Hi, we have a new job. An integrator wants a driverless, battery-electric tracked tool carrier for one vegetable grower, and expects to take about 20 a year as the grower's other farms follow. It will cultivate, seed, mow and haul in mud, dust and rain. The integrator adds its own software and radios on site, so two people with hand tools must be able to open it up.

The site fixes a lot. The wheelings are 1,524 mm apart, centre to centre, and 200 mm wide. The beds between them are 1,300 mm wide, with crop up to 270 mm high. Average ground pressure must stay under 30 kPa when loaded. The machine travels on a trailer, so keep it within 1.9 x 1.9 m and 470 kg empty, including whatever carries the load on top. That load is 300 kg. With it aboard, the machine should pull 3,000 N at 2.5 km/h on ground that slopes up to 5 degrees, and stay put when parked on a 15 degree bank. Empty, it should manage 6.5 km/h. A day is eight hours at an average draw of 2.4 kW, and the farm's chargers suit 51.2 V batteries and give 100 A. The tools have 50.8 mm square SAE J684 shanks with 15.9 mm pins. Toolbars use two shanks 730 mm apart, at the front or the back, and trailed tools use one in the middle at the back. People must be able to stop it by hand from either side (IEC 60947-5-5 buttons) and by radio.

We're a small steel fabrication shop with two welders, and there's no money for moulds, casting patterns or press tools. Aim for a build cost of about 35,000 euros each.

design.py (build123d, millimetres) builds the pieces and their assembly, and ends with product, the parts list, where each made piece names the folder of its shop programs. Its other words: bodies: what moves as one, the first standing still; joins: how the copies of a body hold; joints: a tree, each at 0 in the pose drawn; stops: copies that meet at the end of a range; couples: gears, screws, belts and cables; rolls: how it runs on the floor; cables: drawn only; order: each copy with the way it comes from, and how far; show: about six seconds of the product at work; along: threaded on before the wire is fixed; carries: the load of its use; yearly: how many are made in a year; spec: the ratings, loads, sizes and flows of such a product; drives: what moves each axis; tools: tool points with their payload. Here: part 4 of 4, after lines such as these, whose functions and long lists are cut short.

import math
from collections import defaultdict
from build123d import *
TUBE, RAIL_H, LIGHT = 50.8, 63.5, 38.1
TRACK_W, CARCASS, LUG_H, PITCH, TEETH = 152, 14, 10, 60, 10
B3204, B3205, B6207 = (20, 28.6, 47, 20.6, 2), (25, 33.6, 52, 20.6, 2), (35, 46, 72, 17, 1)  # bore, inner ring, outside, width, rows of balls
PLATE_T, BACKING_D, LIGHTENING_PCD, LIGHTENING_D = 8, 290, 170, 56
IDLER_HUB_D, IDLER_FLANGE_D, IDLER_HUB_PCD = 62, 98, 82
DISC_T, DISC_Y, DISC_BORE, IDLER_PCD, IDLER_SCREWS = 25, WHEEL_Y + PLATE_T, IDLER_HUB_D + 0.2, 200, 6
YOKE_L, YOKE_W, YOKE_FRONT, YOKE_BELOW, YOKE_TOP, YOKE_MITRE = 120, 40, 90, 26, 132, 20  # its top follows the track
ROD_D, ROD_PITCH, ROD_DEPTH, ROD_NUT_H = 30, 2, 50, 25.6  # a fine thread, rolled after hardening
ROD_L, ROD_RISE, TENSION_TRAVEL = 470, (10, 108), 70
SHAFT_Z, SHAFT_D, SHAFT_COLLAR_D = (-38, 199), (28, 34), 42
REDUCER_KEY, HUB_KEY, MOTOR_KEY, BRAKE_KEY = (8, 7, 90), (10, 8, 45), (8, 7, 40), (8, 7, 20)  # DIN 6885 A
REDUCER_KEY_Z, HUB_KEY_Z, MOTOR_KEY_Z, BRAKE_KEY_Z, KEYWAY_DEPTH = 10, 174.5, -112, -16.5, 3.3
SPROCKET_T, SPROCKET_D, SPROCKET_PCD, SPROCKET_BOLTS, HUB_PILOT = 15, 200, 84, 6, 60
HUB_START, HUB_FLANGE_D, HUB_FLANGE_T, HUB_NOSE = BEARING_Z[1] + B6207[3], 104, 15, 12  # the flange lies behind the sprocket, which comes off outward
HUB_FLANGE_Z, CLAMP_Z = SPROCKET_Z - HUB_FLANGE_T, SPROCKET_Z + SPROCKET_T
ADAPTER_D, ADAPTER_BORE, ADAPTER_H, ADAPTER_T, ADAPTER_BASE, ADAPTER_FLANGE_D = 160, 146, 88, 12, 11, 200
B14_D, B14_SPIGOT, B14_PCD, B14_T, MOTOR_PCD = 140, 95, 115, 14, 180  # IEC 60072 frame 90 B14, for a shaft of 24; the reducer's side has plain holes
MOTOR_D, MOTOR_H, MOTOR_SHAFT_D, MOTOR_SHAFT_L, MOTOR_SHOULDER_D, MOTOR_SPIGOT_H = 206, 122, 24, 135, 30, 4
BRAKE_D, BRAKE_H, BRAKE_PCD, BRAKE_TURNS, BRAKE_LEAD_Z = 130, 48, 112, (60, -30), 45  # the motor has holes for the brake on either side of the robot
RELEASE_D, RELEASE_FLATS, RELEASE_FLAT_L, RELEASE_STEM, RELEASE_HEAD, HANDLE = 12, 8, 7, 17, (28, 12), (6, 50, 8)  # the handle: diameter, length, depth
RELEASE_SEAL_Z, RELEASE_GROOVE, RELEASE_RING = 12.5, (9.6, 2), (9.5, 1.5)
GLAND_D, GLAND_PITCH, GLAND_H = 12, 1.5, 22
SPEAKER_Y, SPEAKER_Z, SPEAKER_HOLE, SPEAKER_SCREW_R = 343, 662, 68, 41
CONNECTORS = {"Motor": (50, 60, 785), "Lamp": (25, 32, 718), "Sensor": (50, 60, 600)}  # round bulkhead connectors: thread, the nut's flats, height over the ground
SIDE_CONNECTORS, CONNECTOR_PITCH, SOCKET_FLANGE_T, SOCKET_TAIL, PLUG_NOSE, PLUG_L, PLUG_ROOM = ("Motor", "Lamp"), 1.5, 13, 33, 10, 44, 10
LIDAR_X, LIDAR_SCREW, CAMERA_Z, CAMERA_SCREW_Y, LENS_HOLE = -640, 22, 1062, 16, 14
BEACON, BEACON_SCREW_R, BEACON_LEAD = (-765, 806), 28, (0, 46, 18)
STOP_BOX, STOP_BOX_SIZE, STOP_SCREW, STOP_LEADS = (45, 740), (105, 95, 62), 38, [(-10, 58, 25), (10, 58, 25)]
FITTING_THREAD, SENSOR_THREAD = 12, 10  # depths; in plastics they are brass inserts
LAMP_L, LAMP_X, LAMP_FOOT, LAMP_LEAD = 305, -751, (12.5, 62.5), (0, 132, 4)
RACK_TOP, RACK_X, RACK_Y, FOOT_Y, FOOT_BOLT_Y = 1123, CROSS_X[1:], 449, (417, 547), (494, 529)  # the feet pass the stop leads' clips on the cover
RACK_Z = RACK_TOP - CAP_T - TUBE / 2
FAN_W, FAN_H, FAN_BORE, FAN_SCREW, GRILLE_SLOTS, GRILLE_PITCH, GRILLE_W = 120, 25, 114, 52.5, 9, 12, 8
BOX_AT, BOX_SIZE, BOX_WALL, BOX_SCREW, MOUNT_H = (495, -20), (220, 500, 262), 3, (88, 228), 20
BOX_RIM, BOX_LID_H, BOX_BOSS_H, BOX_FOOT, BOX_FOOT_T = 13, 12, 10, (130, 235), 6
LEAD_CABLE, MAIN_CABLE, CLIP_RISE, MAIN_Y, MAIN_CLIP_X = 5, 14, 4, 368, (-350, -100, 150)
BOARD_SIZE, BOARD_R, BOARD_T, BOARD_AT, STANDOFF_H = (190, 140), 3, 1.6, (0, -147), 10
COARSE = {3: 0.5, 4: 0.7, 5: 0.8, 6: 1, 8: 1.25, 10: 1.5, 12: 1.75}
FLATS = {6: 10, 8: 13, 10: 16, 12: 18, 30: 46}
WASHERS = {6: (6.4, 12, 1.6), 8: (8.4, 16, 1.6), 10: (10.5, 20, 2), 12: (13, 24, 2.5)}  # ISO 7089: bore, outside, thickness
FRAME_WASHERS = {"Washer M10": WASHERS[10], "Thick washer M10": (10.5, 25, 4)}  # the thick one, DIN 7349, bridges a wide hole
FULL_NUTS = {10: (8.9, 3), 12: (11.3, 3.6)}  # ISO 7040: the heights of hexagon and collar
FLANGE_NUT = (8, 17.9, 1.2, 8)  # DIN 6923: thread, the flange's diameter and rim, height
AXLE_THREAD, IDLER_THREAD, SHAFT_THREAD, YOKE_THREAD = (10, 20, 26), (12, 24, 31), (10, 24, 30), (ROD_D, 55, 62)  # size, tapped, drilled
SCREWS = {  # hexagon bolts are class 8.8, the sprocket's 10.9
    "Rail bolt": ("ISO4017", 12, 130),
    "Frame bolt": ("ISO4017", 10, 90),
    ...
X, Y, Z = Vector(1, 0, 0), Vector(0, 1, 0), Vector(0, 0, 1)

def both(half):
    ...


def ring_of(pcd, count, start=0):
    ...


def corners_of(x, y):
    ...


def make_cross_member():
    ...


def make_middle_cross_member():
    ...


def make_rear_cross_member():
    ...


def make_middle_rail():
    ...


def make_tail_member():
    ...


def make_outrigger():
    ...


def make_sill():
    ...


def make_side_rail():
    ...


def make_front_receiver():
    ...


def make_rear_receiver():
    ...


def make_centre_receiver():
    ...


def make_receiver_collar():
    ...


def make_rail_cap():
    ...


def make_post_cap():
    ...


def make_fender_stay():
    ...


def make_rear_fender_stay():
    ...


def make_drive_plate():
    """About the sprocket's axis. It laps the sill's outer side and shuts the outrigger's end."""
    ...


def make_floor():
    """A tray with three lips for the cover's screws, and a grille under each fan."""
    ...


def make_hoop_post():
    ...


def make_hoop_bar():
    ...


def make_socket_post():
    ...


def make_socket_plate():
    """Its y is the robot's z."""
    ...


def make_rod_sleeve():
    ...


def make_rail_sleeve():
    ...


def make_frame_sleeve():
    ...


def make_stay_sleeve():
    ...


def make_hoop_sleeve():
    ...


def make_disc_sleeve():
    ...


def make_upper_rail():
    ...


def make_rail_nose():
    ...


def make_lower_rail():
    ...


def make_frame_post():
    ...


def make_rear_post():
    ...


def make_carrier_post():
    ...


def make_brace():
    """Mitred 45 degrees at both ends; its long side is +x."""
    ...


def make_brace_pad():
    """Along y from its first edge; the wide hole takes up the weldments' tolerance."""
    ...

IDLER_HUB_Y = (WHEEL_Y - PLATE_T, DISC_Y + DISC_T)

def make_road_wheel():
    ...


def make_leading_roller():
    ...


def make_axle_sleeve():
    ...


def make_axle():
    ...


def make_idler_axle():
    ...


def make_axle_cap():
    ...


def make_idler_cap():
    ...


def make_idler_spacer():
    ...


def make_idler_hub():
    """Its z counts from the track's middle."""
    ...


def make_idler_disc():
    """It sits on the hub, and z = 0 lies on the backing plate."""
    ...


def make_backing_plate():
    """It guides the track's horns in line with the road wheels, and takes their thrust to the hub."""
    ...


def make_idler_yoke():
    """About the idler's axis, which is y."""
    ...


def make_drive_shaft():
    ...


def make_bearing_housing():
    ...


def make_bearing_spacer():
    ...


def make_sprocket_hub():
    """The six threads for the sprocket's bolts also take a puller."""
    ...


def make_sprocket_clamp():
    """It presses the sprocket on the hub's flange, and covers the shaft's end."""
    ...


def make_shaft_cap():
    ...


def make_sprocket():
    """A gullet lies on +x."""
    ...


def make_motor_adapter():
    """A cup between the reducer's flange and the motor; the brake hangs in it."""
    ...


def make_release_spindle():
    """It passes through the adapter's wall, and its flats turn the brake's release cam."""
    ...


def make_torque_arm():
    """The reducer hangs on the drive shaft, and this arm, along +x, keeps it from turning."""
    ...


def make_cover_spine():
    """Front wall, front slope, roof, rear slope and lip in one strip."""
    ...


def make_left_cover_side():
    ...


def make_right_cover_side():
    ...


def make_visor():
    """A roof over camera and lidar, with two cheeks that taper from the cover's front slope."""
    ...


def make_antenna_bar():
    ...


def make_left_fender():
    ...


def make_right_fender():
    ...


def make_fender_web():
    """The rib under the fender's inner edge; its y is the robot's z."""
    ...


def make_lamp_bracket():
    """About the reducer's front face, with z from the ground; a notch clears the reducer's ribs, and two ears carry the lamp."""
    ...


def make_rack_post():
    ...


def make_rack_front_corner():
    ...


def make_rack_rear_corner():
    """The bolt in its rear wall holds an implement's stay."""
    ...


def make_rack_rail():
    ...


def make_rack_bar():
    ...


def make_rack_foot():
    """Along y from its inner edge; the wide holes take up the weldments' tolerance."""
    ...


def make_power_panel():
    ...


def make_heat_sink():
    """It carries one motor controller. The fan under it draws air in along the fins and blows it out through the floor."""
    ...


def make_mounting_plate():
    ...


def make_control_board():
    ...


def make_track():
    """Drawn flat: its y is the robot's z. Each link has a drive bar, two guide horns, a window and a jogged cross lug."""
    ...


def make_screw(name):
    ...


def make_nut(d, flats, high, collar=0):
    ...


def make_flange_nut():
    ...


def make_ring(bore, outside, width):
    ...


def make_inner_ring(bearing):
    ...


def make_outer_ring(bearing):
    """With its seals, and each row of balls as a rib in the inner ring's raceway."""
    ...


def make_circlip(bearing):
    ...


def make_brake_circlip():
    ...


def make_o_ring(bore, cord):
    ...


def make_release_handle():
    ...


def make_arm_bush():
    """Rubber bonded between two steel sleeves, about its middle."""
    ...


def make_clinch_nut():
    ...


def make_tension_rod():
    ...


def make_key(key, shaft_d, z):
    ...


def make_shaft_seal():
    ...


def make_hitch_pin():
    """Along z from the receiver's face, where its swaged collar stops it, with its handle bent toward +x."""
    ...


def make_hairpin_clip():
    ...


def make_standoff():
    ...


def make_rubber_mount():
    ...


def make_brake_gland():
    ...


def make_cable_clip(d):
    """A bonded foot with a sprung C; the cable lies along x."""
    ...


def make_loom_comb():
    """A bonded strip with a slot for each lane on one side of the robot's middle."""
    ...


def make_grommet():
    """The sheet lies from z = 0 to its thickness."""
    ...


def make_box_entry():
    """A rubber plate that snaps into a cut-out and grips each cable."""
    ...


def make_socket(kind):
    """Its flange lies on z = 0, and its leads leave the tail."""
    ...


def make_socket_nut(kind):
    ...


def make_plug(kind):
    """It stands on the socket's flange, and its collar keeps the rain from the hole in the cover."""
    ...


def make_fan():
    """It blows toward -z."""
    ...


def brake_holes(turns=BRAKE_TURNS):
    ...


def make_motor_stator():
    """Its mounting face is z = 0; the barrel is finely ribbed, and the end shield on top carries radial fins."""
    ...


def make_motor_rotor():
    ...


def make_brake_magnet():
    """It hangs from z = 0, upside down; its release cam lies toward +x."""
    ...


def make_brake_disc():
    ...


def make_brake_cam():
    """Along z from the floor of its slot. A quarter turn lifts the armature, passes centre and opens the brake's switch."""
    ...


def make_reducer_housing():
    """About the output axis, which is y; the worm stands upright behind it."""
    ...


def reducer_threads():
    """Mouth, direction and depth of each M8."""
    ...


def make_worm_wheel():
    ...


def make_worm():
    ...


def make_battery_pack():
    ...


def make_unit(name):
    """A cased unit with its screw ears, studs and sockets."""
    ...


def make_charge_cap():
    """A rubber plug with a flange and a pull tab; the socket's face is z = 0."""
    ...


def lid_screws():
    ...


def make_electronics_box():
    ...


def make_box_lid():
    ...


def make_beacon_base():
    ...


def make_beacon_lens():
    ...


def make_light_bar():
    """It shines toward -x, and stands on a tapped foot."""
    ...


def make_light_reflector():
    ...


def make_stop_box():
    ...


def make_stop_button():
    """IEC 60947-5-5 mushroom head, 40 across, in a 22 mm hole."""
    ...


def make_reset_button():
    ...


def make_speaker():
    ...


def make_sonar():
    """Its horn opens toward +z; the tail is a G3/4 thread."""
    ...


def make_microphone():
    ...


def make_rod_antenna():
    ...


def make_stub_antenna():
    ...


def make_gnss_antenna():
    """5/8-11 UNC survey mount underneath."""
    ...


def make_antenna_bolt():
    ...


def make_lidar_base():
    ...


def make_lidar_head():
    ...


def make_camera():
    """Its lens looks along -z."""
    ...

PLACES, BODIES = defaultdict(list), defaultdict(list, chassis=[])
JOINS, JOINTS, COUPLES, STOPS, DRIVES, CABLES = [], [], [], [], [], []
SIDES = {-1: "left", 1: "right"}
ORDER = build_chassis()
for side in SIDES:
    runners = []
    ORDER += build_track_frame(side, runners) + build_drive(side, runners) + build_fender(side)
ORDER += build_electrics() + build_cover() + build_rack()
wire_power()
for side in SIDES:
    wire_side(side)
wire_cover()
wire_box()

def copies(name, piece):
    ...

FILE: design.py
if __name__ == "__main__":
    assembly = Compound(children=[
        *copies("Cross member", make_cross_member()),  # Cross member
        *copies("Middle cross member", make_middle_cross_member()),  # Middle cross member
        *copies("Rear cross member", make_rear_cross_member()),  # Rear cross member
        *copies("Middle rail", make_middle_rail()),  # Middle rail
        *copies("Front receiver", make_front_receiver()),  # Front receiver
        *copies("Rear receiver", make_rear_receiver()),  # Rear receiver
        *copies("Tail member", make_tail_member()),  # Tail member
        *copies("Centre receiver", make_centre_receiver()),  # Centre receiver
        *copies("Frame sleeve", make_frame_sleeve()),  # Frame sleeve
        *copies("Receiver collar", make_receiver_collar()),  # Receiver collar
        *copies("Side rail", make_side_rail()),  # Side rail
        *copies("Outrigger", make_outrigger()),  # Outrigger
        *copies("Sill", make_sill()),  # Sill
        *copies("Fender stay", make_fender_stay()),  # Fender stay
        *copies("Rear fender stay", make_rear_fender_stay()),  # Rear fender stay
        *copies("Drive plate", make_drive_plate()),  # Drive plate
        *copies("Rail cap", make_rail_cap()),  # Rail cap
        *copies("Rail sleeve", make_rail_sleeve()),  # Rail sleeve
        *copies("Stay sleeve", make_stay_sleeve()),  # Stay sleeve
        *copies("Floor", make_floor()),  # Floor
        *copies("Clinch nut", make_clinch_nut()),  # Clinch nut
        *copies("Hoop post", make_hoop_post()),  # Hoop post
        *copies("Hoop bar", make_hoop_bar()),  # Hoop bar
        *copies("Hoop sleeve", make_hoop_sleeve()),  # Hoop sleeve
        *copies("Socket post", make_socket_post()),  # Socket post
        *copies("Socket plate", make_socket_plate()),  # Socket plate
        *copies("Lower rail", make_lower_rail()),  # Lower rail
        *copies("Frame post", make_frame_post()),  # Frame post
        *copies("Rear post", make_rear_post()),  # Rear post
        *copies("Upper rail", make_upper_rail()),  # Upper rail
        *copies("Rail nose", make_rail_nose()),  # Rail nose
        *copies("Carrier post", make_carrier_post()),  # Carrier post
        *copies("Brace", make_brace()),  # Brace
        *copies("Brace pad", make_brace_pad()),  # Brace pad
        *copies("Rod sleeve", make_rod_sleeve()),  # Rod sleeve
        *copies("Axle sleeve", make_axle_sleeve()),  # Axle sleeve
        *copies("Post cap", make_post_cap()),  # Post cap
        *copies("Axle", make_axle()),  # Axle
        *copies("Road wheel", make_road_wheel()),  # Road wheel
        *copies("Bearing 3204 inner ring", make_inner_ring(B3204)),  # Bearing 3204 inner ring
        *copies("Bearing 3204 outer ring", make_outer_ring(B3204)),  # Bearing 3204 outer ring
        *copies("Circlip", make_circlip(B3204)),  # Circlip
        *copies("Axle cap", make_axle_cap()),  # Axle cap
        *copies("Axle bolt, thread lock", make_screw("Axle bolt, thread lock")),  # Axle bolt, thread lock
        *copies("Leading roller", make_leading_roller()),  # Leading roller
        *copies("Roller cap", make_axle_cap()),  # Roller cap
        *copies("Idler yoke", make_idler_yoke()),  # Idler yoke
        *copies("Tension rod", make_tension_rod()),  # Tension rod
        *copies("Tension nut", make_nut(ROD_D, FLATS[ROD_D], ROD_NUT_H)),  # Tension nut
        *copies("Idler axle", make_idler_axle()),  # Idler axle
        *copies("Idler hub", make_idler_hub()),  # Idler hub
        *copies("Idler circlip", make_circlip(B3205)),  # Idler circlip
        *copies("Hub screw, thread lock", make_screw("Hub screw, thread lock")),  # Hub screw, thread lock
        *copies("Idler disc", make_idler_disc()),  # Idler disc
        *copies("Bearing 3205 inner ring", make_inner_ring(B3205)),  # Bearing 3205 inner ring
        *copies("Bearing 3205 outer ring", make_outer_ring(B3205)),  # Bearing 3205 outer ring
        *copies("Idler spacer", make_idler_spacer()),  # Idler spacer
        *copies("Backing plate", make_backing_plate()),  # Backing plate
        *copies("Disc sleeve", make_disc_sleeve()),  # Disc sleeve
        *copies("Washer M6", make_ring(*WASHERS[6])),  # Washer M6
        *copies("Disc screw, thread lock", make_screw("Disc screw, thread lock")),  # Disc screw, thread lock
        *copies("Idler cap", make_idler_cap()),  # Idler cap
        *copies("Idler bolt, thread lock", make_screw("Idler bolt, thread lock")),  # Idler bolt, thread lock
        *copies("Washer M12", make_ring(*WASHERS[12])),  # Washer M12
        *copies("Rail bolt", make_screw("Rail bolt")),  # Rail bolt
        *copies("Lock nut M12", make_nut(12, FLATS[12], *FULL_NUTS[12])),  # Lock nut M12
        *copies("Washer M10", make_ring(*WASHERS[10])),  # Washer M10
        *copies("Frame bolt", make_screw("Frame bolt")),  # Frame bolt
        *copies("Thick washer M10", make_ring(*FRAME_WASHERS["Thick washer M10"])),  # Thick washer M10
        *copies("Lock nut M10", make_nut(10, FLATS[10], *FULL_NUTS[10])),  # Lock nut M10
        *copies("Reducer housing", make_reducer_housing()),  # Reducer housing
        *copies("Worm wheel", make_worm_wheel()),  # Worm wheel
        *copies("Worm", make_worm()),  # Worm
        *copies("Torque arm", make_torque_arm()),  # Torque arm
        *copies("Arm bush", make_arm_bush()),  # Arm bush
        *copies("Arm screw, thread lock", make_screw("Arm screw, thread lock")),  # Arm screw, thread lock
        *copies("Arm bolt, thread lock", make_screw("Arm bolt, thread lock")),  # Arm bolt, thread lock
        *copies("Reducer screw, thread lock", make_screw("Reducer screw, thread lock")),  # Reducer screw, thread lock
        *copies("Brake magnet", make_brake_magnet()),  # Brake magnet
        *copies("Brake disc", make_brake_disc()),  # Brake disc
        *copies("Brake cam", make_brake_cam()),  # Brake cam
        *copies("Brake key", make_key(BRAKE_KEY, MOTOR_SHAFT_D, BRAKE_KEY_Z)),  # Brake key
        *copies("Brake circlip", make_brake_circlip()),  # Brake circlip
        *copies("Motor stator", make_motor_stator()),  # Motor stator
        *copies("Motor rotor", make_motor_rotor()),  # Motor rotor
        *copies("Motor adapter", make_motor_adapter()),  # Motor adapter
        *copies("Motor screw, thread lock", make_screw("Motor screw, thread lock")),  # Motor screw, thread lock
        *copies("Adapter screw, thread lock", make_screw("Adapter screw, thread lock")),  # Adapter screw, thread lock
        *copies("Flange nut M8", make_flange_nut()),  # Flange nut M8
        *copies("Motor key", make_key(MOTOR_KEY, MOTOR_SHAFT_D, MOTOR_KEY_Z)),  # Motor key
        *copies("Brake screw, thread lock", make_screw("Brake screw, thread lock")),  # Brake screw, thread lock
        *copies("Brake gland", make_brake_gland()),  # Brake gland
        *copies("Release spindle", make_release_spindle()),  # Release spindle
        *copies("Release handle", make_release_handle()),  # Release handle
        *copies("Release seal", make_o_ring(*RELEASE_RING)),  # Release seal
        *copies("Release screw, thread lock", make_screw("Release screw, thread lock")),  # Release screw, thread lock
        *copies("Bearing housing", make_bearing_housing()),  # Bearing housing
        *copies("Drive shaft", make_drive_shaft()),  # Drive shaft
        *copies("Bearing 6207 inner ring", make_inner_ring(B6207)),  # Bearing 6207 inner ring
        *copies("Bearing 6207 outer ring", make_outer_ring(B6207)),  # Bearing 6207 outer ring
        *copies("Shaft seal", make_shaft_seal()),  # Shaft seal
        *copies("Reducer key", make_key(REDUCER_KEY, SHAFT_D[0], REDUCER_KEY_Z)),  # Reducer key
        *copies("Hub key", make_key(HUB_KEY, SHAFT_D[1], HUB_KEY_Z)),  # Hub key
        *copies("Bearing spacer", make_bearing_spacer()),  # Bearing spacer
        *copies("Housing screw, thread lock", make_screw("Housing screw, thread lock")),  # Housing screw, thread lock
        *copies("Sprocket", make_sprocket()),  # Sprocket
        *copies("Sprocket hub", make_sprocket_hub()),  # Sprocket hub
        *copies("Sprocket clamp", make_sprocket_clamp()),  # Sprocket clamp
        *copies("Sprocket bolt, thread lock", make_screw("Sprocket bolt, thread lock")),  # Sprocket bolt, thread lock
        *copies("Shaft cap", make_shaft_cap()),  # Shaft cap
        *copies("Shaft screw, thread lock", make_screw("Shaft screw, thread lock")),  # Shaft screw, thread lock
        *copies("Track", make_track()),  # Track
        *copies("Left fender", make_left_fender()),  # Left fender
        *copies("Fender web", make_fender_web()),  # Fender web
        *copies("Beacon base", make_beacon_base()),  # Beacon base
        *copies("Beacon lens", make_beacon_lens()),  # Beacon lens
        *copies("Stop box", make_stop_box()),  # Stop box
        *copies("Stop button", make_stop_button()),  # Stop button
        *copies("Reset button", make_reset_button()),  # Reset button
        *copies("Fitting screw, nylon patch", make_screw("Fitting screw, nylon patch")),  # Fitting screw, nylon patch
        *copies("Fender bolt", make_screw("Fender bolt")),  # Fender bolt
        *copies("Washer M8", make_ring(*WASHERS[8])),  # Washer M8
        *copies("Lock nut M8", make_nut(8, FLATS[8], 6.8, 2.4)),  # Lock nut M8
        *copies("Lamp bracket", make_lamp_bracket()),  # Lamp bracket
        *copies("Light bar", make_light_bar()),  # Light bar
        *copies("Light reflector", make_light_reflector()),  # Light reflector
        *copies("Bracket bolt, thread lock", make_screw("Bracket bolt, thread lock")),  # Bracket bolt, thread lock
        *copies("Right fender", make_right_fender()),  # Right fender
        *copies("Main cable clip", make_cable_clip(MAIN_CABLE)),  # Main cable clip
        *copies("Cable clip", make_cable_clip(LEAD_CABLE)),  # Cable clip
        *copies("Battery pack", make_battery_pack()),  # Battery pack
        *copies("Loom comb", make_loom_comb()),  # Loom comb
        *copies("Fan", make_fan()),  # Fan
        *copies("Heat sink", make_heat_sink()),  # Heat sink
        *copies("Motor socket", make_socket("Motor")),  # Motor socket
        *copies("Motor plug", make_plug("Motor")),  # Motor plug
        *copies("Lamp socket", make_socket("Lamp")),  # Lamp socket
        *copies("Lamp plug", make_plug("Lamp")),  # Lamp plug
        *copies("Sensor socket", make_socket("Sensor")),  # Sensor socket
        *copies("Sensor plug", make_plug("Sensor")),  # Sensor plug
        *copies("Socket nut M50", make_socket_nut("Motor")),  # Socket nut M50
        *copies("Socket nut M25", make_socket_nut("Lamp")),  # Socket nut M25
        *copies("Power panel", make_power_panel()),  # Power panel
        *copies("Motor controller", make_unit("Motor controller")),  # Motor controller
        *copies("Unit screw, nylon patch", make_screw("Unit screw, nylon patch")),  # Unit screw, nylon patch
        *copies("Converter", make_unit("Converter")),  # Converter
        *copies("Contactor", make_unit("Contactor")),  # Contactor
        *copies("Bus bar", make_unit("Bus bar")),  # Bus bar
        *copies("Plate screw, nylon patch", make_screw("Plate screw, nylon patch")),  # Plate screw, nylon patch
        *copies("Main fuse", make_unit("Main fuse")),  # Main fuse
        *copies("Holder screw, nylon patch", make_screw("Holder screw, nylon patch")),  # Holder screw, nylon patch
        *copies("Isolator", make_unit("Isolator")),  # Isolator
        *copies("Charge fuse", make_unit("Charge fuse")),  # Charge fuse
        *copies("Charge contactor", make_unit("Charge contactor")),  # Charge contactor
        *copies("Charge socket", make_unit("Charge socket")),  # Charge socket
        *copies("Charge cap", make_charge_cap()),  # Charge cap
        *copies("Rubber mount", make_rubber_mount()),  # Rubber mount
        *copies("Electronics box", make_electronics_box()),  # Electronics box
        *copies("Box entry plate", make_box_entry()),  # Box entry plate
        *copies("Mounting plate", make_mounting_plate()),  # Mounting plate
        *copies("Computer", make_unit("Computer")),  # Computer
        *copies("Module screw, nylon patch", make_screw("Module screw, nylon patch")),  # Module screw, nylon patch
        *copies("Router", make_unit("Router")),  # Router
        *copies("GNSS receiver", make_unit("GNSS receiver")),  # GNSS receiver
        *copies("Amplifier", make_unit("Amplifier")),  # Amplifier
        *copies("Radio stop", make_unit("Radio stop")),  # Radio stop
        *copies("Fuse block", make_unit("Fuse block")),  # Fuse block
        *copies("Standoff", make_standoff()),  # Standoff
        *copies("Control board", make_control_board()),  # Control board
        *copies("Board screw, nylon patch", make_screw("Board screw, nylon patch")),  # Board screw, nylon patch
        *copies("Box lid", make_box_lid()),  # Box lid
        *copies("Cover spine", make_cover_spine()),  # Cover spine
        *copies("Left cover side", make_left_cover_side()),  # Left cover side
        *copies("Right cover side", make_right_cover_side()),  # Right cover side
        *copies("Visor", make_visor()),  # Visor
        *copies("Microphone", make_microphone()),  # Microphone
        *copies("Microphone nut", make_nut(12, 17, 4)),  # Microphone nut
        *copies("Sonar", make_sonar()),  # Sonar
        *copies("Sonar nut", make_nut(26.4, 32, 6)),  # Sonar nut
        *copies("Rod antenna", make_rod_antenna()),  # Rod antenna
        *copies("Antenna nut", make_nut(16, 22, 5)),  # Antenna nut
        *copies("Stub antenna", make_stub_antenna()),  # Stub antenna
        *copies("Loudspeaker", make_speaker()),  # Loudspeaker
        *copies("Sensor screw, nylon patch", make_screw("Sensor screw, nylon patch")),  # Sensor screw, nylon patch
        *copies("Grommet", make_grommet()),  # Grommet
        *copies("Lidar base", make_lidar_base()),  # Lidar base
        *copies("Lidar window", make_lidar_head()),  # Lidar window
        *copies("Camera", make_camera()),  # Camera
        *copies("Antenna bar", make_antenna_bar()),  # Antenna bar
        *copies("Bar screw", make_screw("Bar screw")),  # Bar screw
        *copies("Lock nut M6", make_nut(6, FLATS[6], 5.2, 1.8)),  # Lock nut M6
        *copies("GNSS antenna", make_gnss_antenna()),  # GNSS antenna
        *copies("Antenna bolt", make_antenna_bolt()),  # Antenna bolt
        *copies("Cover screw, nylon patch", make_screw("Cover screw, nylon patch")),  # Cover screw, nylon patch
        *copies("Hoop screw", make_screw("Hoop screw")),  # Hoop screw
        *copies("Rack bar", make_rack_bar()),  # Rack bar
        *copies("Rack rear corner", make_rack_rear_corner()),  # Rack rear corner
        *copies("Rack front corner", make_rack_front_corner()),  # Rack front corner
        *copies("Weld nut", make_nut(10, 17, 8)),  # Weld nut
        *copies("Stay bolt, nylon patch", make_screw("Stay bolt, nylon patch")),  # Stay bolt, nylon patch
        *copies("Rack post", make_rack_post()),  # Rack post
        *copies("Rack rail", make_rack_rail()),  # Rack rail
        *copies("Rack foot", make_rack_foot()),  # Rack foot
        *copies("Hitch pin", make_hitch_pin()),  # Hitch pin
        *copies("Hairpin clip", make_hairpin_clip()),  # Hairpin clip
    ])

GREY, BLACK = "#939b9f paint", "black plastic"


def made(names, material, finish):
    return {name: {"folder": name.lower().replace(" ", "_"), "material": material, "finish": finish} for name in names.split(", ")}


def bought(what, finish, material, grams, threads=(), **more):
    return {"bought": what, "finish": finish, "material": material, "grams": grams, **({"threads": list(threads)} if threads else {}), **more}


def thread(d, start, way, length, pitch=None, male=False):
    return {"male": male, "d": d, "pitch": pitch or COARSE[d], "from": Vector(start), "to": Vector(start) + way * length}


def tapped_at(d, points, z, depth):
    return [thread(d, (x, y, z), Z, depth) for x, y in points]


MOTOR = "brushless DC motor 48 V 5 kW, 16 N m at 3120 rpm, 26.5 N m peak, IP65, with Hall encoder, long keyed shaft 24 with brake shoulder, and brake holes"
REDUCER = "worm gearbox size 075, 15:1, hollow output shaft 28, input IEC 90 B14 140, bore 24"
BRAKE = "spring-applied holding brake 8 N m, 12 V 30 W, hub bore 24, with latching hand release and its switch"  # 0.48 g; the empty robot tips at 0.61
BEARINGS = {3204: ("sealed double-row angular contact ball bearing 3204-2RS C3 20x47x20.6", 45, 115), 3205: ("sealed double-row angular contact ball bearing 3205-2RS 25x52x20.6", 55, 125),
            6207: ("sealed ball bearing 6207-2RS 35x72x17", 90, 200)}
CONNECTOR_USES = {"Motor": ("3 x 250 A and 6 signal contacts", 420), "Lamp": ("8 x 10 A", 70), "Sensor": ("5 coaxial, 2 data and 16 signal contacts", 260)}
BEACON_NAME, LAMP_NAME, LIDAR_NAME = "amber LED beacon 12 V 6 W", "LED light bar 12 V 36 W", "2D scanning lidar 12 V 3 W, Ethernet"
STOP_NAME, BOX_NAME = "emergency stop button in IP66 station, two normally closed contacts, with reset button", "IP66 enclosure 220x500x274 with gasket, breather, feet and brass inserts, supplied cut out"
PIECES = {
    **made("Cross member, Middle cross member, Rear cross member, Middle rail, Tail member, Outrigger, Sill, Side rail, Front receiver, Rear receiver, Centre receiver, Receiver collar, Fender stay, Rear fender stay, "
           "Upper rail, Rail nose, Lower rail, Frame post, Rear post, Carrier post, Brace, Axle sleeve, Rail sleeve, Frame sleeve, Rod sleeve, Drive plate", "structural steel S355", GREY),
    **made("Rail cap, Post cap, Floor, Hoop post, Hoop bar, Brace pad, Rack post, Rack rail, Rack bar, Rack foot, "
           "Rack rear corner, Rack front corner, Socket post, Socket plate, Stay sleeve, Hoop sleeve", "mild steel S235", GREY),
    **made("Road wheel, Leading roller", "aluminium 6061-T6", "#262524 anodised"),
    **made("Idler disc", "acetal (POM)", "#262524 plastic"),
    **made("Axle, Idler axle, Axle cap, Idler cap, Idler hub, Idler spacer, Bearing spacer, Sprocket hub, Sprocket clamp, Shaft cap, Release spindle", "steel C45", "zinc steel"),
    "Roller cap": {"folder": "axle_cap", "material": "steel C45", "finish": "blackened steel"},
    **made("Drive shaft", "alloy steel 42CrMo4", "zinc steel"),
    **made("Sprocket", "wear steel 450 HB", "dark grey paint"),
    **made("Idler yoke, Bearing housing, Motor adapter, Torque arm, Backing plate, Antenna bar, Power panel, Mounting plate", "aluminium 6061-T6", "aluminium"),
    **made("Heat sink", "aluminium 6063-T6", "aluminium"),
    **made("Left fender, Right fender, Fender web", "aluminium 5052-H32", "aluminium"),
    **made("Cover spine, Left cover side, Right cover side, Visor, Lamp bracket, Disc sleeve", "stainless steel 304", "stainless steel"),
    **made("Control board", "FR4", "green plastic"),
    **{name: {"bought": f"{standard} M{d}x{length}", "finish": "zinc steel"} for name, (standard, d, length) in SCREWS.items()},
    **{f"Lock nut M{d}": {"bought": f"ISO7040 M{d}"} for d in (6, 8)},
    **{f"Lock nut M{d}": bought(f"nylon-insert nut ISO 7040 M{d} class 10", "zinc steel", "bolt steel 23MnB4", grams, [thread(d, (0, 0, 0), Z, sum(FULL_NUTS[d]))]) for d, grams in ((10, 12), (12, 18))},
    "Flange nut M8": bought("serrated flange nut DIN 6923 M8 class 8", "zinc steel", "bolt steel 23MnB4", 7, [thread(FLANGE_NUT[0], (0, 0, 0), Z, FLANGE_NUT[3])]),
    "Weld nut": bought("hexagon weld nut DIN 929 M10", "steel", "mild steel S235", 10, [thread(10, (0, 0, 0), Z, 8)]),
    "Thick washer M10": bought("washer DIN 7349 10.5x25x4", "zinc steel", "steel C45", 12),
    **{f"Washer M{d}": {"bought": f"ISO7089 M{d}"} for d in WASHERS},
    **{f"Bearing {kind} {ring} ring": bought(name, "steel", "bearing steel 100Cr6", grams) for kind, (name, *rings) in BEARINGS.items() for ring, grams in zip(("inner", "outer"), rings)},
    "Clinch nut": {"bought": "CLINCH M6"},
    "Tension rod": bought(f"threaded rod DIN 976 M{ROD_D}x{ROD_PITCH}, {ROD_L} long, class 10.9, rolled thread, zinc flake", "zinc steel", "alloy steel 42CrMo4", 2390, [thread(ROD_D, (0, 0, 0), -Z, ROD_L, ROD_PITCH, True)]),
    "Tension nut": bought(f"hexagon nut ISO 8673 M{ROD_D}x{ROD_PITCH} class 10, zinc flake", "zinc steel", "steel C45", 225, [thread(ROD_D, (0, 0, 0), Z, ROD_NUT_H, ROD_PITCH)]),
    "Circlip": bought("internal circlip DIN 472 47x1.75", "blackened steel", "spring steel", 7, flexible=True),
    "Idler circlip": bought("internal circlip DIN 472 52x2", "blackened steel", "spring steel", 9, flexible=True),
    "Brake circlip": bought("external circlip DIN 471 24x1.2", "blackened steel", "spring steel", 2, flexible=True),
    "Arm bush": bought("bonded torque arm bush 12x25x20/24", "zinc steel", "mild steel S235", 40),
    "Release handle": {"bought": f"ISO2338 {HANDLE[0]}x{HANDLE[1]}", "finish": "stainless steel"},
    "Release seal": {"bought": f"ORING {RELEASE_RING[0]}x{RELEASE_RING[1]}"},
    "Shaft seal": bought("double-lip shaft seal 55x72x8", "black rubber", "rubber NBR", 25),
    "Motor key": bought("parallel key DIN 6885 A 8x7x40", "steel", "steel C45", 17),
    "Brake key": bought("parallel key DIN 6885 A 8x7x20", "steel", "steel C45", 8),
    "Reducer key": bought("parallel key DIN 6885 A 8x7x90", "steel", "steel C45", 39),
    "Hub key": bought("parallel key DIN 6885 A 10x8x45", "steel", "steel C45", 27),
    "Hitch pin": bought("bent hitch pin 5/8 inch", "zinc steel", "steel C45", 240),
    "Hairpin clip": bought("hairpin clip 3 mm", "zinc steel", "spring steel", 9, flexible=True),
    "Standoff": bought("hex standoff M3x10 male-female", "steel", "stainless steel 304", 2, [thread(3, (0, 0, 0), -Z, 6, male=True), thread(3, (0, 0, STANDOFF_H), -Z, 7)]),
    "Rubber mount": bought("rubber bobbin mount 25x20 M6 male-female", "black rubber", "rubber NR", 24, [thread(6, (0, 0, 0), -Z, 10, male=True), thread(6, (0, 0, MOUNT_H), -Z, 8)]),
    "Brake gland": {"bought": f"GLAND M{GLAND_D}", "finish": BLACK},
    "Cable clip": bought("bond-on cable clip 5 mm", "white plastic", "PA6", 1),
    "Main cable clip": bought("bond-on cable clip 14 mm", BLACK, "PA6", 3),
    "Loom comb": bought("bond-on cable comb, 11 ways", BLACK, "PA6", 10),
    "Grommet": bought("cable grommet 14x5", "black rubber", "rubber EPDM", 2),
    **{f"{kind} socket": bought(f"keyed bulkhead socket M{CONNECTORS[kind][0]} IP67, {use}, with cable gland", "steel", "aluminium 6061-T6", grams, [
        thread(CONNECTORS[kind][0], (0, 0, 0), -Z, SOCKET_TAIL, CONNECTOR_PITCH, True), thread(CONNECTORS[kind][0] - 6, (0, 0, SOCKET_FLANGE_T), -Z, SOCKET_FLANGE_T, CONNECTOR_PITCH)]) for kind, (use, grams) in CONNECTOR_USES.items()},
    **{f"{kind} plug": bought(f"keyed screw-locking plug IP67, {use}, with cable gland", "steel", "aluminium 6061-T6", grams, [
        thread(CONNECTORS[kind][0] - 6, (0, 0, 0), -Z, PLUG_NOSE, CONNECTOR_PITCH, True)]) for kind, (use, grams) in CONNECTOR_USES.items()},
    **{f"Socket nut M{d}": bought(f"panel nut M{d}x{CONNECTOR_PITCH}", "steel", "stainless steel 304", grams, [thread(d, (0, 0, 0), Z, 6, CONNECTOR_PITCH)]) for d, grams in ((50, 54), (25, 18))},
    "Fan": bought("axial fan 120x25 12 V 6 W, IP68, with tapped frame", BLACK, "PBT-GF30 V0", 220, tapped_at(4, corners_of(FAN_SCREW, FAN_SCREW), 0, SENSOR_THREAD)),
    "Box entry plate": bought("split snap-in cable entry grommet, 22 ways", "black rubber", "rubber EPDM", 75),
    "Track": bought("steel-cord rubber track belt 152x60x64 links", "#2b2826 rubber", "rubber NR", 17000),
    "Motor stator": bought(MOTOR, "black paint", "aluminium A380", 7600, tapped_at(8, ring_of(MOTOR_PCD, 4, 45), 0, 16) + tapped_at(6, brake_holes(), -MOTOR_SPIGOT_H, 14)),
    "Motor rotor": bought(MOTOR, "steel", "steel C45", 3400),
    "Brake magnet": bought(BRAKE, "zinc steel", "mild steel S235", 2300),
    "Brake disc": bought(BRAKE, "dark grey paint", "steel C45", 300),
    "Brake cam": bought(BRAKE, "steel", "steel C45", 40, [thread(4, (0, 0, 0), -Z, 14)]),
    "Reducer housing": bought(REDUCER, "#b4b7ba paint", "aluminium A380", 5000, [thread(8, *hole) for hole in reducer_threads()]),
    "Worm wheel": bought(REDUCER, "steel", "phosphor bronze", 2800),
    "Worm": bought(REDUCER, "steel", "case-hardening steel 16MnCr5", 1200),
    "Battery pack": bought("LiFePO4 battery 51.2 V 200 Ah with BMS protection, thermistors and fuse, CAN, sealed to IP65", "#c9cbcc paint", "steel DC01", 75000),
    "Motor controller": bought("BLDC motor controller 48 V 150 A, 300 A peak, CAN, hard-wired enable input, IP66", "aluminium", "aluminium A380", 2500),
    "Converter": bought("DC-DC converter 48 V to 12 V 30 A, fused input, IP67", "aluminium", "aluminium A380", 600),
    "Contactor": bought("sealed DC contactor 500 A with precharge and mirror contact, coil 12 V 7 W", BLACK, "PA6-GF30 V0", 450),
    "Bus bar": bought("two-stud bus bar 500 A", BLACK, "PA6-GF30 V0", 180),
    "Main fuse": bought("bolt-down time-lag fuse 325 A 80 V in its holder", BLACK, "PA6-GF30 V0", 170),
    "Charge fuse": bought("bolt-down fuse 125 A 80 V in its holder", BLACK, "PA6-GF30 V0", 170),
    "Isolator": bought("battery isolator switch 500 A 60 V", BLACK, "PA6-GF30 V0", 350),
    "Charge contactor": bought("sealed DC contactor 150 A with mirror contact, coil 12 V 4 W", BLACK, "PA6-GF30 V0", 280),
    "Charge socket": bought("two-pole keyed charging connector 120 A with three pilot contacts", "dark grey plastic", "PC V0", 150),
    "Charge cap": bought("push-in dust cap for the charging connector", "black rubber", "rubber EPDM", 12),
    "Computer": bought("fanless vision computer 12 V 30 W", "black paint", "aluminium 6063-T6", 950),
    "Router": bought("LTE and Wi-Fi router 12 V 5 W, external antennas", "aluminium", "aluminium 6063-T6", 130),
    "GNSS receiver": bought("two-antenna RTK GNSS receiver with inertial sensor, USB 5 V 2 W", "aluminium", "aluminium 6063-T6", 120),
    "Amplifier": bought("USB audio amplifier with microphone inputs 12 V 20 W", "black paint", "aluminium 6063-T6", 110),
    "Radio stop": bought("radio emergency stop receiver 12 V 1 W, external antenna", "yellow plastic", "ABS", 100),
    "Fuse block": bought("six-way blade fuse block 12 V 30 A with return bus", BLACK, "PBT-GF30 V0", 120),

    "Electronics box": bought(BOX_NAME, "#d5d6d2 plastic", "PC", 1900, tapped_at(4, lid_screws(), BOX_SIZE[2] - 10, 10) + tapped_at(6, corners_of(*BOX_SCREW), BOX_WALL, BOX_BOSS_H)),
    "Box lid": bought(BOX_NAME + ", its lid", "#d5d6d2 plastic", "PC", 510),
    "Beacon base": bought(BEACON_NAME, BLACK, "ASA", 160, tapped_at(6, [(0, y) for y in both(BEACON_SCREW_R)], 0, FITTING_THREAD)),
    "Beacon lens": bought(BEACON_NAME, "#f07d12 plastic", "PC", 100),
    "Light bar": bought(LAMP_NAME, "black paint", "aluminium 6063-T6", 1250, tapped_at(6, [(0, side * y) for side in SIDES for y in LAMP_FOOT], 0, FITTING_THREAD)),
    "Light reflector": bought(LAMP_NAME, "chrome", "PC", 100),
    "Stop box": bought(STOP_NAME, "#c3c8c9 plastic", "PC", 260, tapped_at(6, [(x, 0) for x in both(STOP_SCREW)], 0, FITTING_THREAD)),
    "Stop button": bought(STOP_NAME, "#b3202a plastic", "PA6", 60),
    "Reset button": bought(STOP_NAME, "#3fae8c plastic", "PA6", 25),
    "Loudspeaker": bought("marine loudspeaker 3 inch, 4 ohm 10 W", BLACK, "ASA", 260, tapped_at(4, [(x, 0) for x in both(SPEAKER_SCREW_R)], 0, SENSOR_THREAD)),
    "Sonar": bought("weatherproof ultrasonic range sensor 5 V", "#a9adb0 plastic", "PVC", 50, [thread(26.4, (0, 0, 0), -Z, 20, 1.814, True)]),
    "Sonar nut": bought("lock nut G3/4", "#a9adb0 plastic", "PA6", 4, [thread(26.4, (0, 0, 0), Z, 6, 1.814)]),
    "Microphone": bought("weatherproof panel microphone 5 V", BLACK, "ASA", 12, [thread(12, (0, 0, 0), -Z, 16, 1, True)]),
    "Microphone nut": bought("panel nut M12x1", "steel", "stainless steel 304", 4, [thread(12, (0, 0, 0), Z, 4, 1)]),
    "Rod antenna": bought("rod antenna 380 mm with bulkhead mount", BLACK, "ASA", 150, [thread(16, (0, 0, 0), -Z, 14, 1.5, True)]),
    "Stub antenna": bought("LTE stub antenna with bulkhead mount", BLACK, "ASA", 70, [thread(16, (0, 0, 0), -Z, 14, 1.5, True)]),
    "Antenna nut": bought("panel nut M16x1.5", "steel", "stainless steel 304", 8, [thread(16, (0, 0, 0), Z, 5, 1.5)]),
    "GNSS antenna": bought("multi-band GNSS survey antenna, TNC", "white plastic", "ASA", 400, [thread(15.9, (0, 0, 0), Z, 19, 2.309)]),
    "Antenna bolt": bought("hex bolt 5/8-11 x 1 inch with nylon patch", "steel", "stainless steel 304", 75, [thread(15.9, (0, 0, 0), -Z, 25.4, 2.309, True)]),
    "Lidar base": bought(LIDAR_NAME, "#b9bcbd paint", "aluminium A380", 130, tapped_at(4, corners_of(LIDAR_SCREW, LIDAR_SCREW), 0, SENSOR_THREAD)),
    "Lidar window": bought(LIDAR_NAME, BLACK, "PC", 40),
    "Camera": bought("IP67 USB camera 5 V 1 W", "black paint", "aluminium 6061-T6", 70, tapped_at(4, [(0, y) for y in both(CAMERA_SCREW_Y)], 0, SENSOR_THREAD)),
}
PIECES["Backing plate"]["threads"] = tapped_at(6, ring_of(IDLER_PCD, IDLER_SCREWS), 0, PLATE_T)
PIECES["Idler yoke"]["threads"] = [thread(ROD_D, (-YOKE_FRONT, 0, rise), X, YOKE_THREAD[1], ROD_PITCH) for rise in ROD_RISE]
PIECES["Idler hub"]["threads"] = tapped_at(6, ring_of(IDLER_HUB_PCD, IDLER_SCREWS), IDLER_HUB_Y[0], PLATE_T)
PIECES["Sprocket hub"]["threads"] = tapped_at(10, ring_of(SPROCKET_PCD, SPROCKET_BOLTS), HUB_FLANGE_Z, HUB_FLANGE_T)
PIECES["Motor adapter"]["threads"] = [thread(GLAND_D, (-ADAPTER_D / 2, 0, BRAKE_LEAD_Z), X, (ADAPTER_D - ADAPTER_BORE) / 2, GLAND_PITCH)]
PIECES["Drive shaft"]["threads"] = [thread(SHAFT_THREAD[0], (0, 0, z), way, SHAFT_THREAD[1]) for z, way in zip(SHAFT_Z, (Z, -Z))]


def drive(left, right, seconds):
    """Both sprockets' angles, in degrees, and the way that the tracks have then laid down."""
    return {"move": {"left drive": left, "right drive": right, "roll": (left + right) / 720 * TEETH * PITCH}, "seconds": seconds}


product = {
    "name": "Tracked agricultural field robot",
    "yearly": 20,
    "pieces": PIECES,
    "bodies": BODIES,
    "joins": JOINS,
    "joints": JOINTS,
    "stops": STOPS,
    "couples": COUPLES,
    "drives": DRIVES,
    "rolls": {"along": -X, "wheels": []},
    "tools": [{"on": "Rack rail-1", "at": [sum(RACK_X) / 2, -RACK_Y, RACK_Z + TUBE / 2], "payload_kg": 300}],
    "carries": [{"on": ["Rack rail-1", "Rack rail-2"], "newtons": 2950}],
    "cables": CABLES,
    "order": ORDER,
    "show": [{"light": True, "seconds": 0.5}, drive(720, 720, 2.5), drive(900, 1080, 1), drive(1260, 1260, 1), drive(900, 900, 1.5)],
    "spec": {"size": [None, 1700, None], "grams": 470000, "volts": 51.2, "watts": 2400, "run_hours": 8, "use": "vehicle, outdoor",
             "loads": [{"on": "Centre receiver-1", "newtons": 3000, "way": X}]},
}
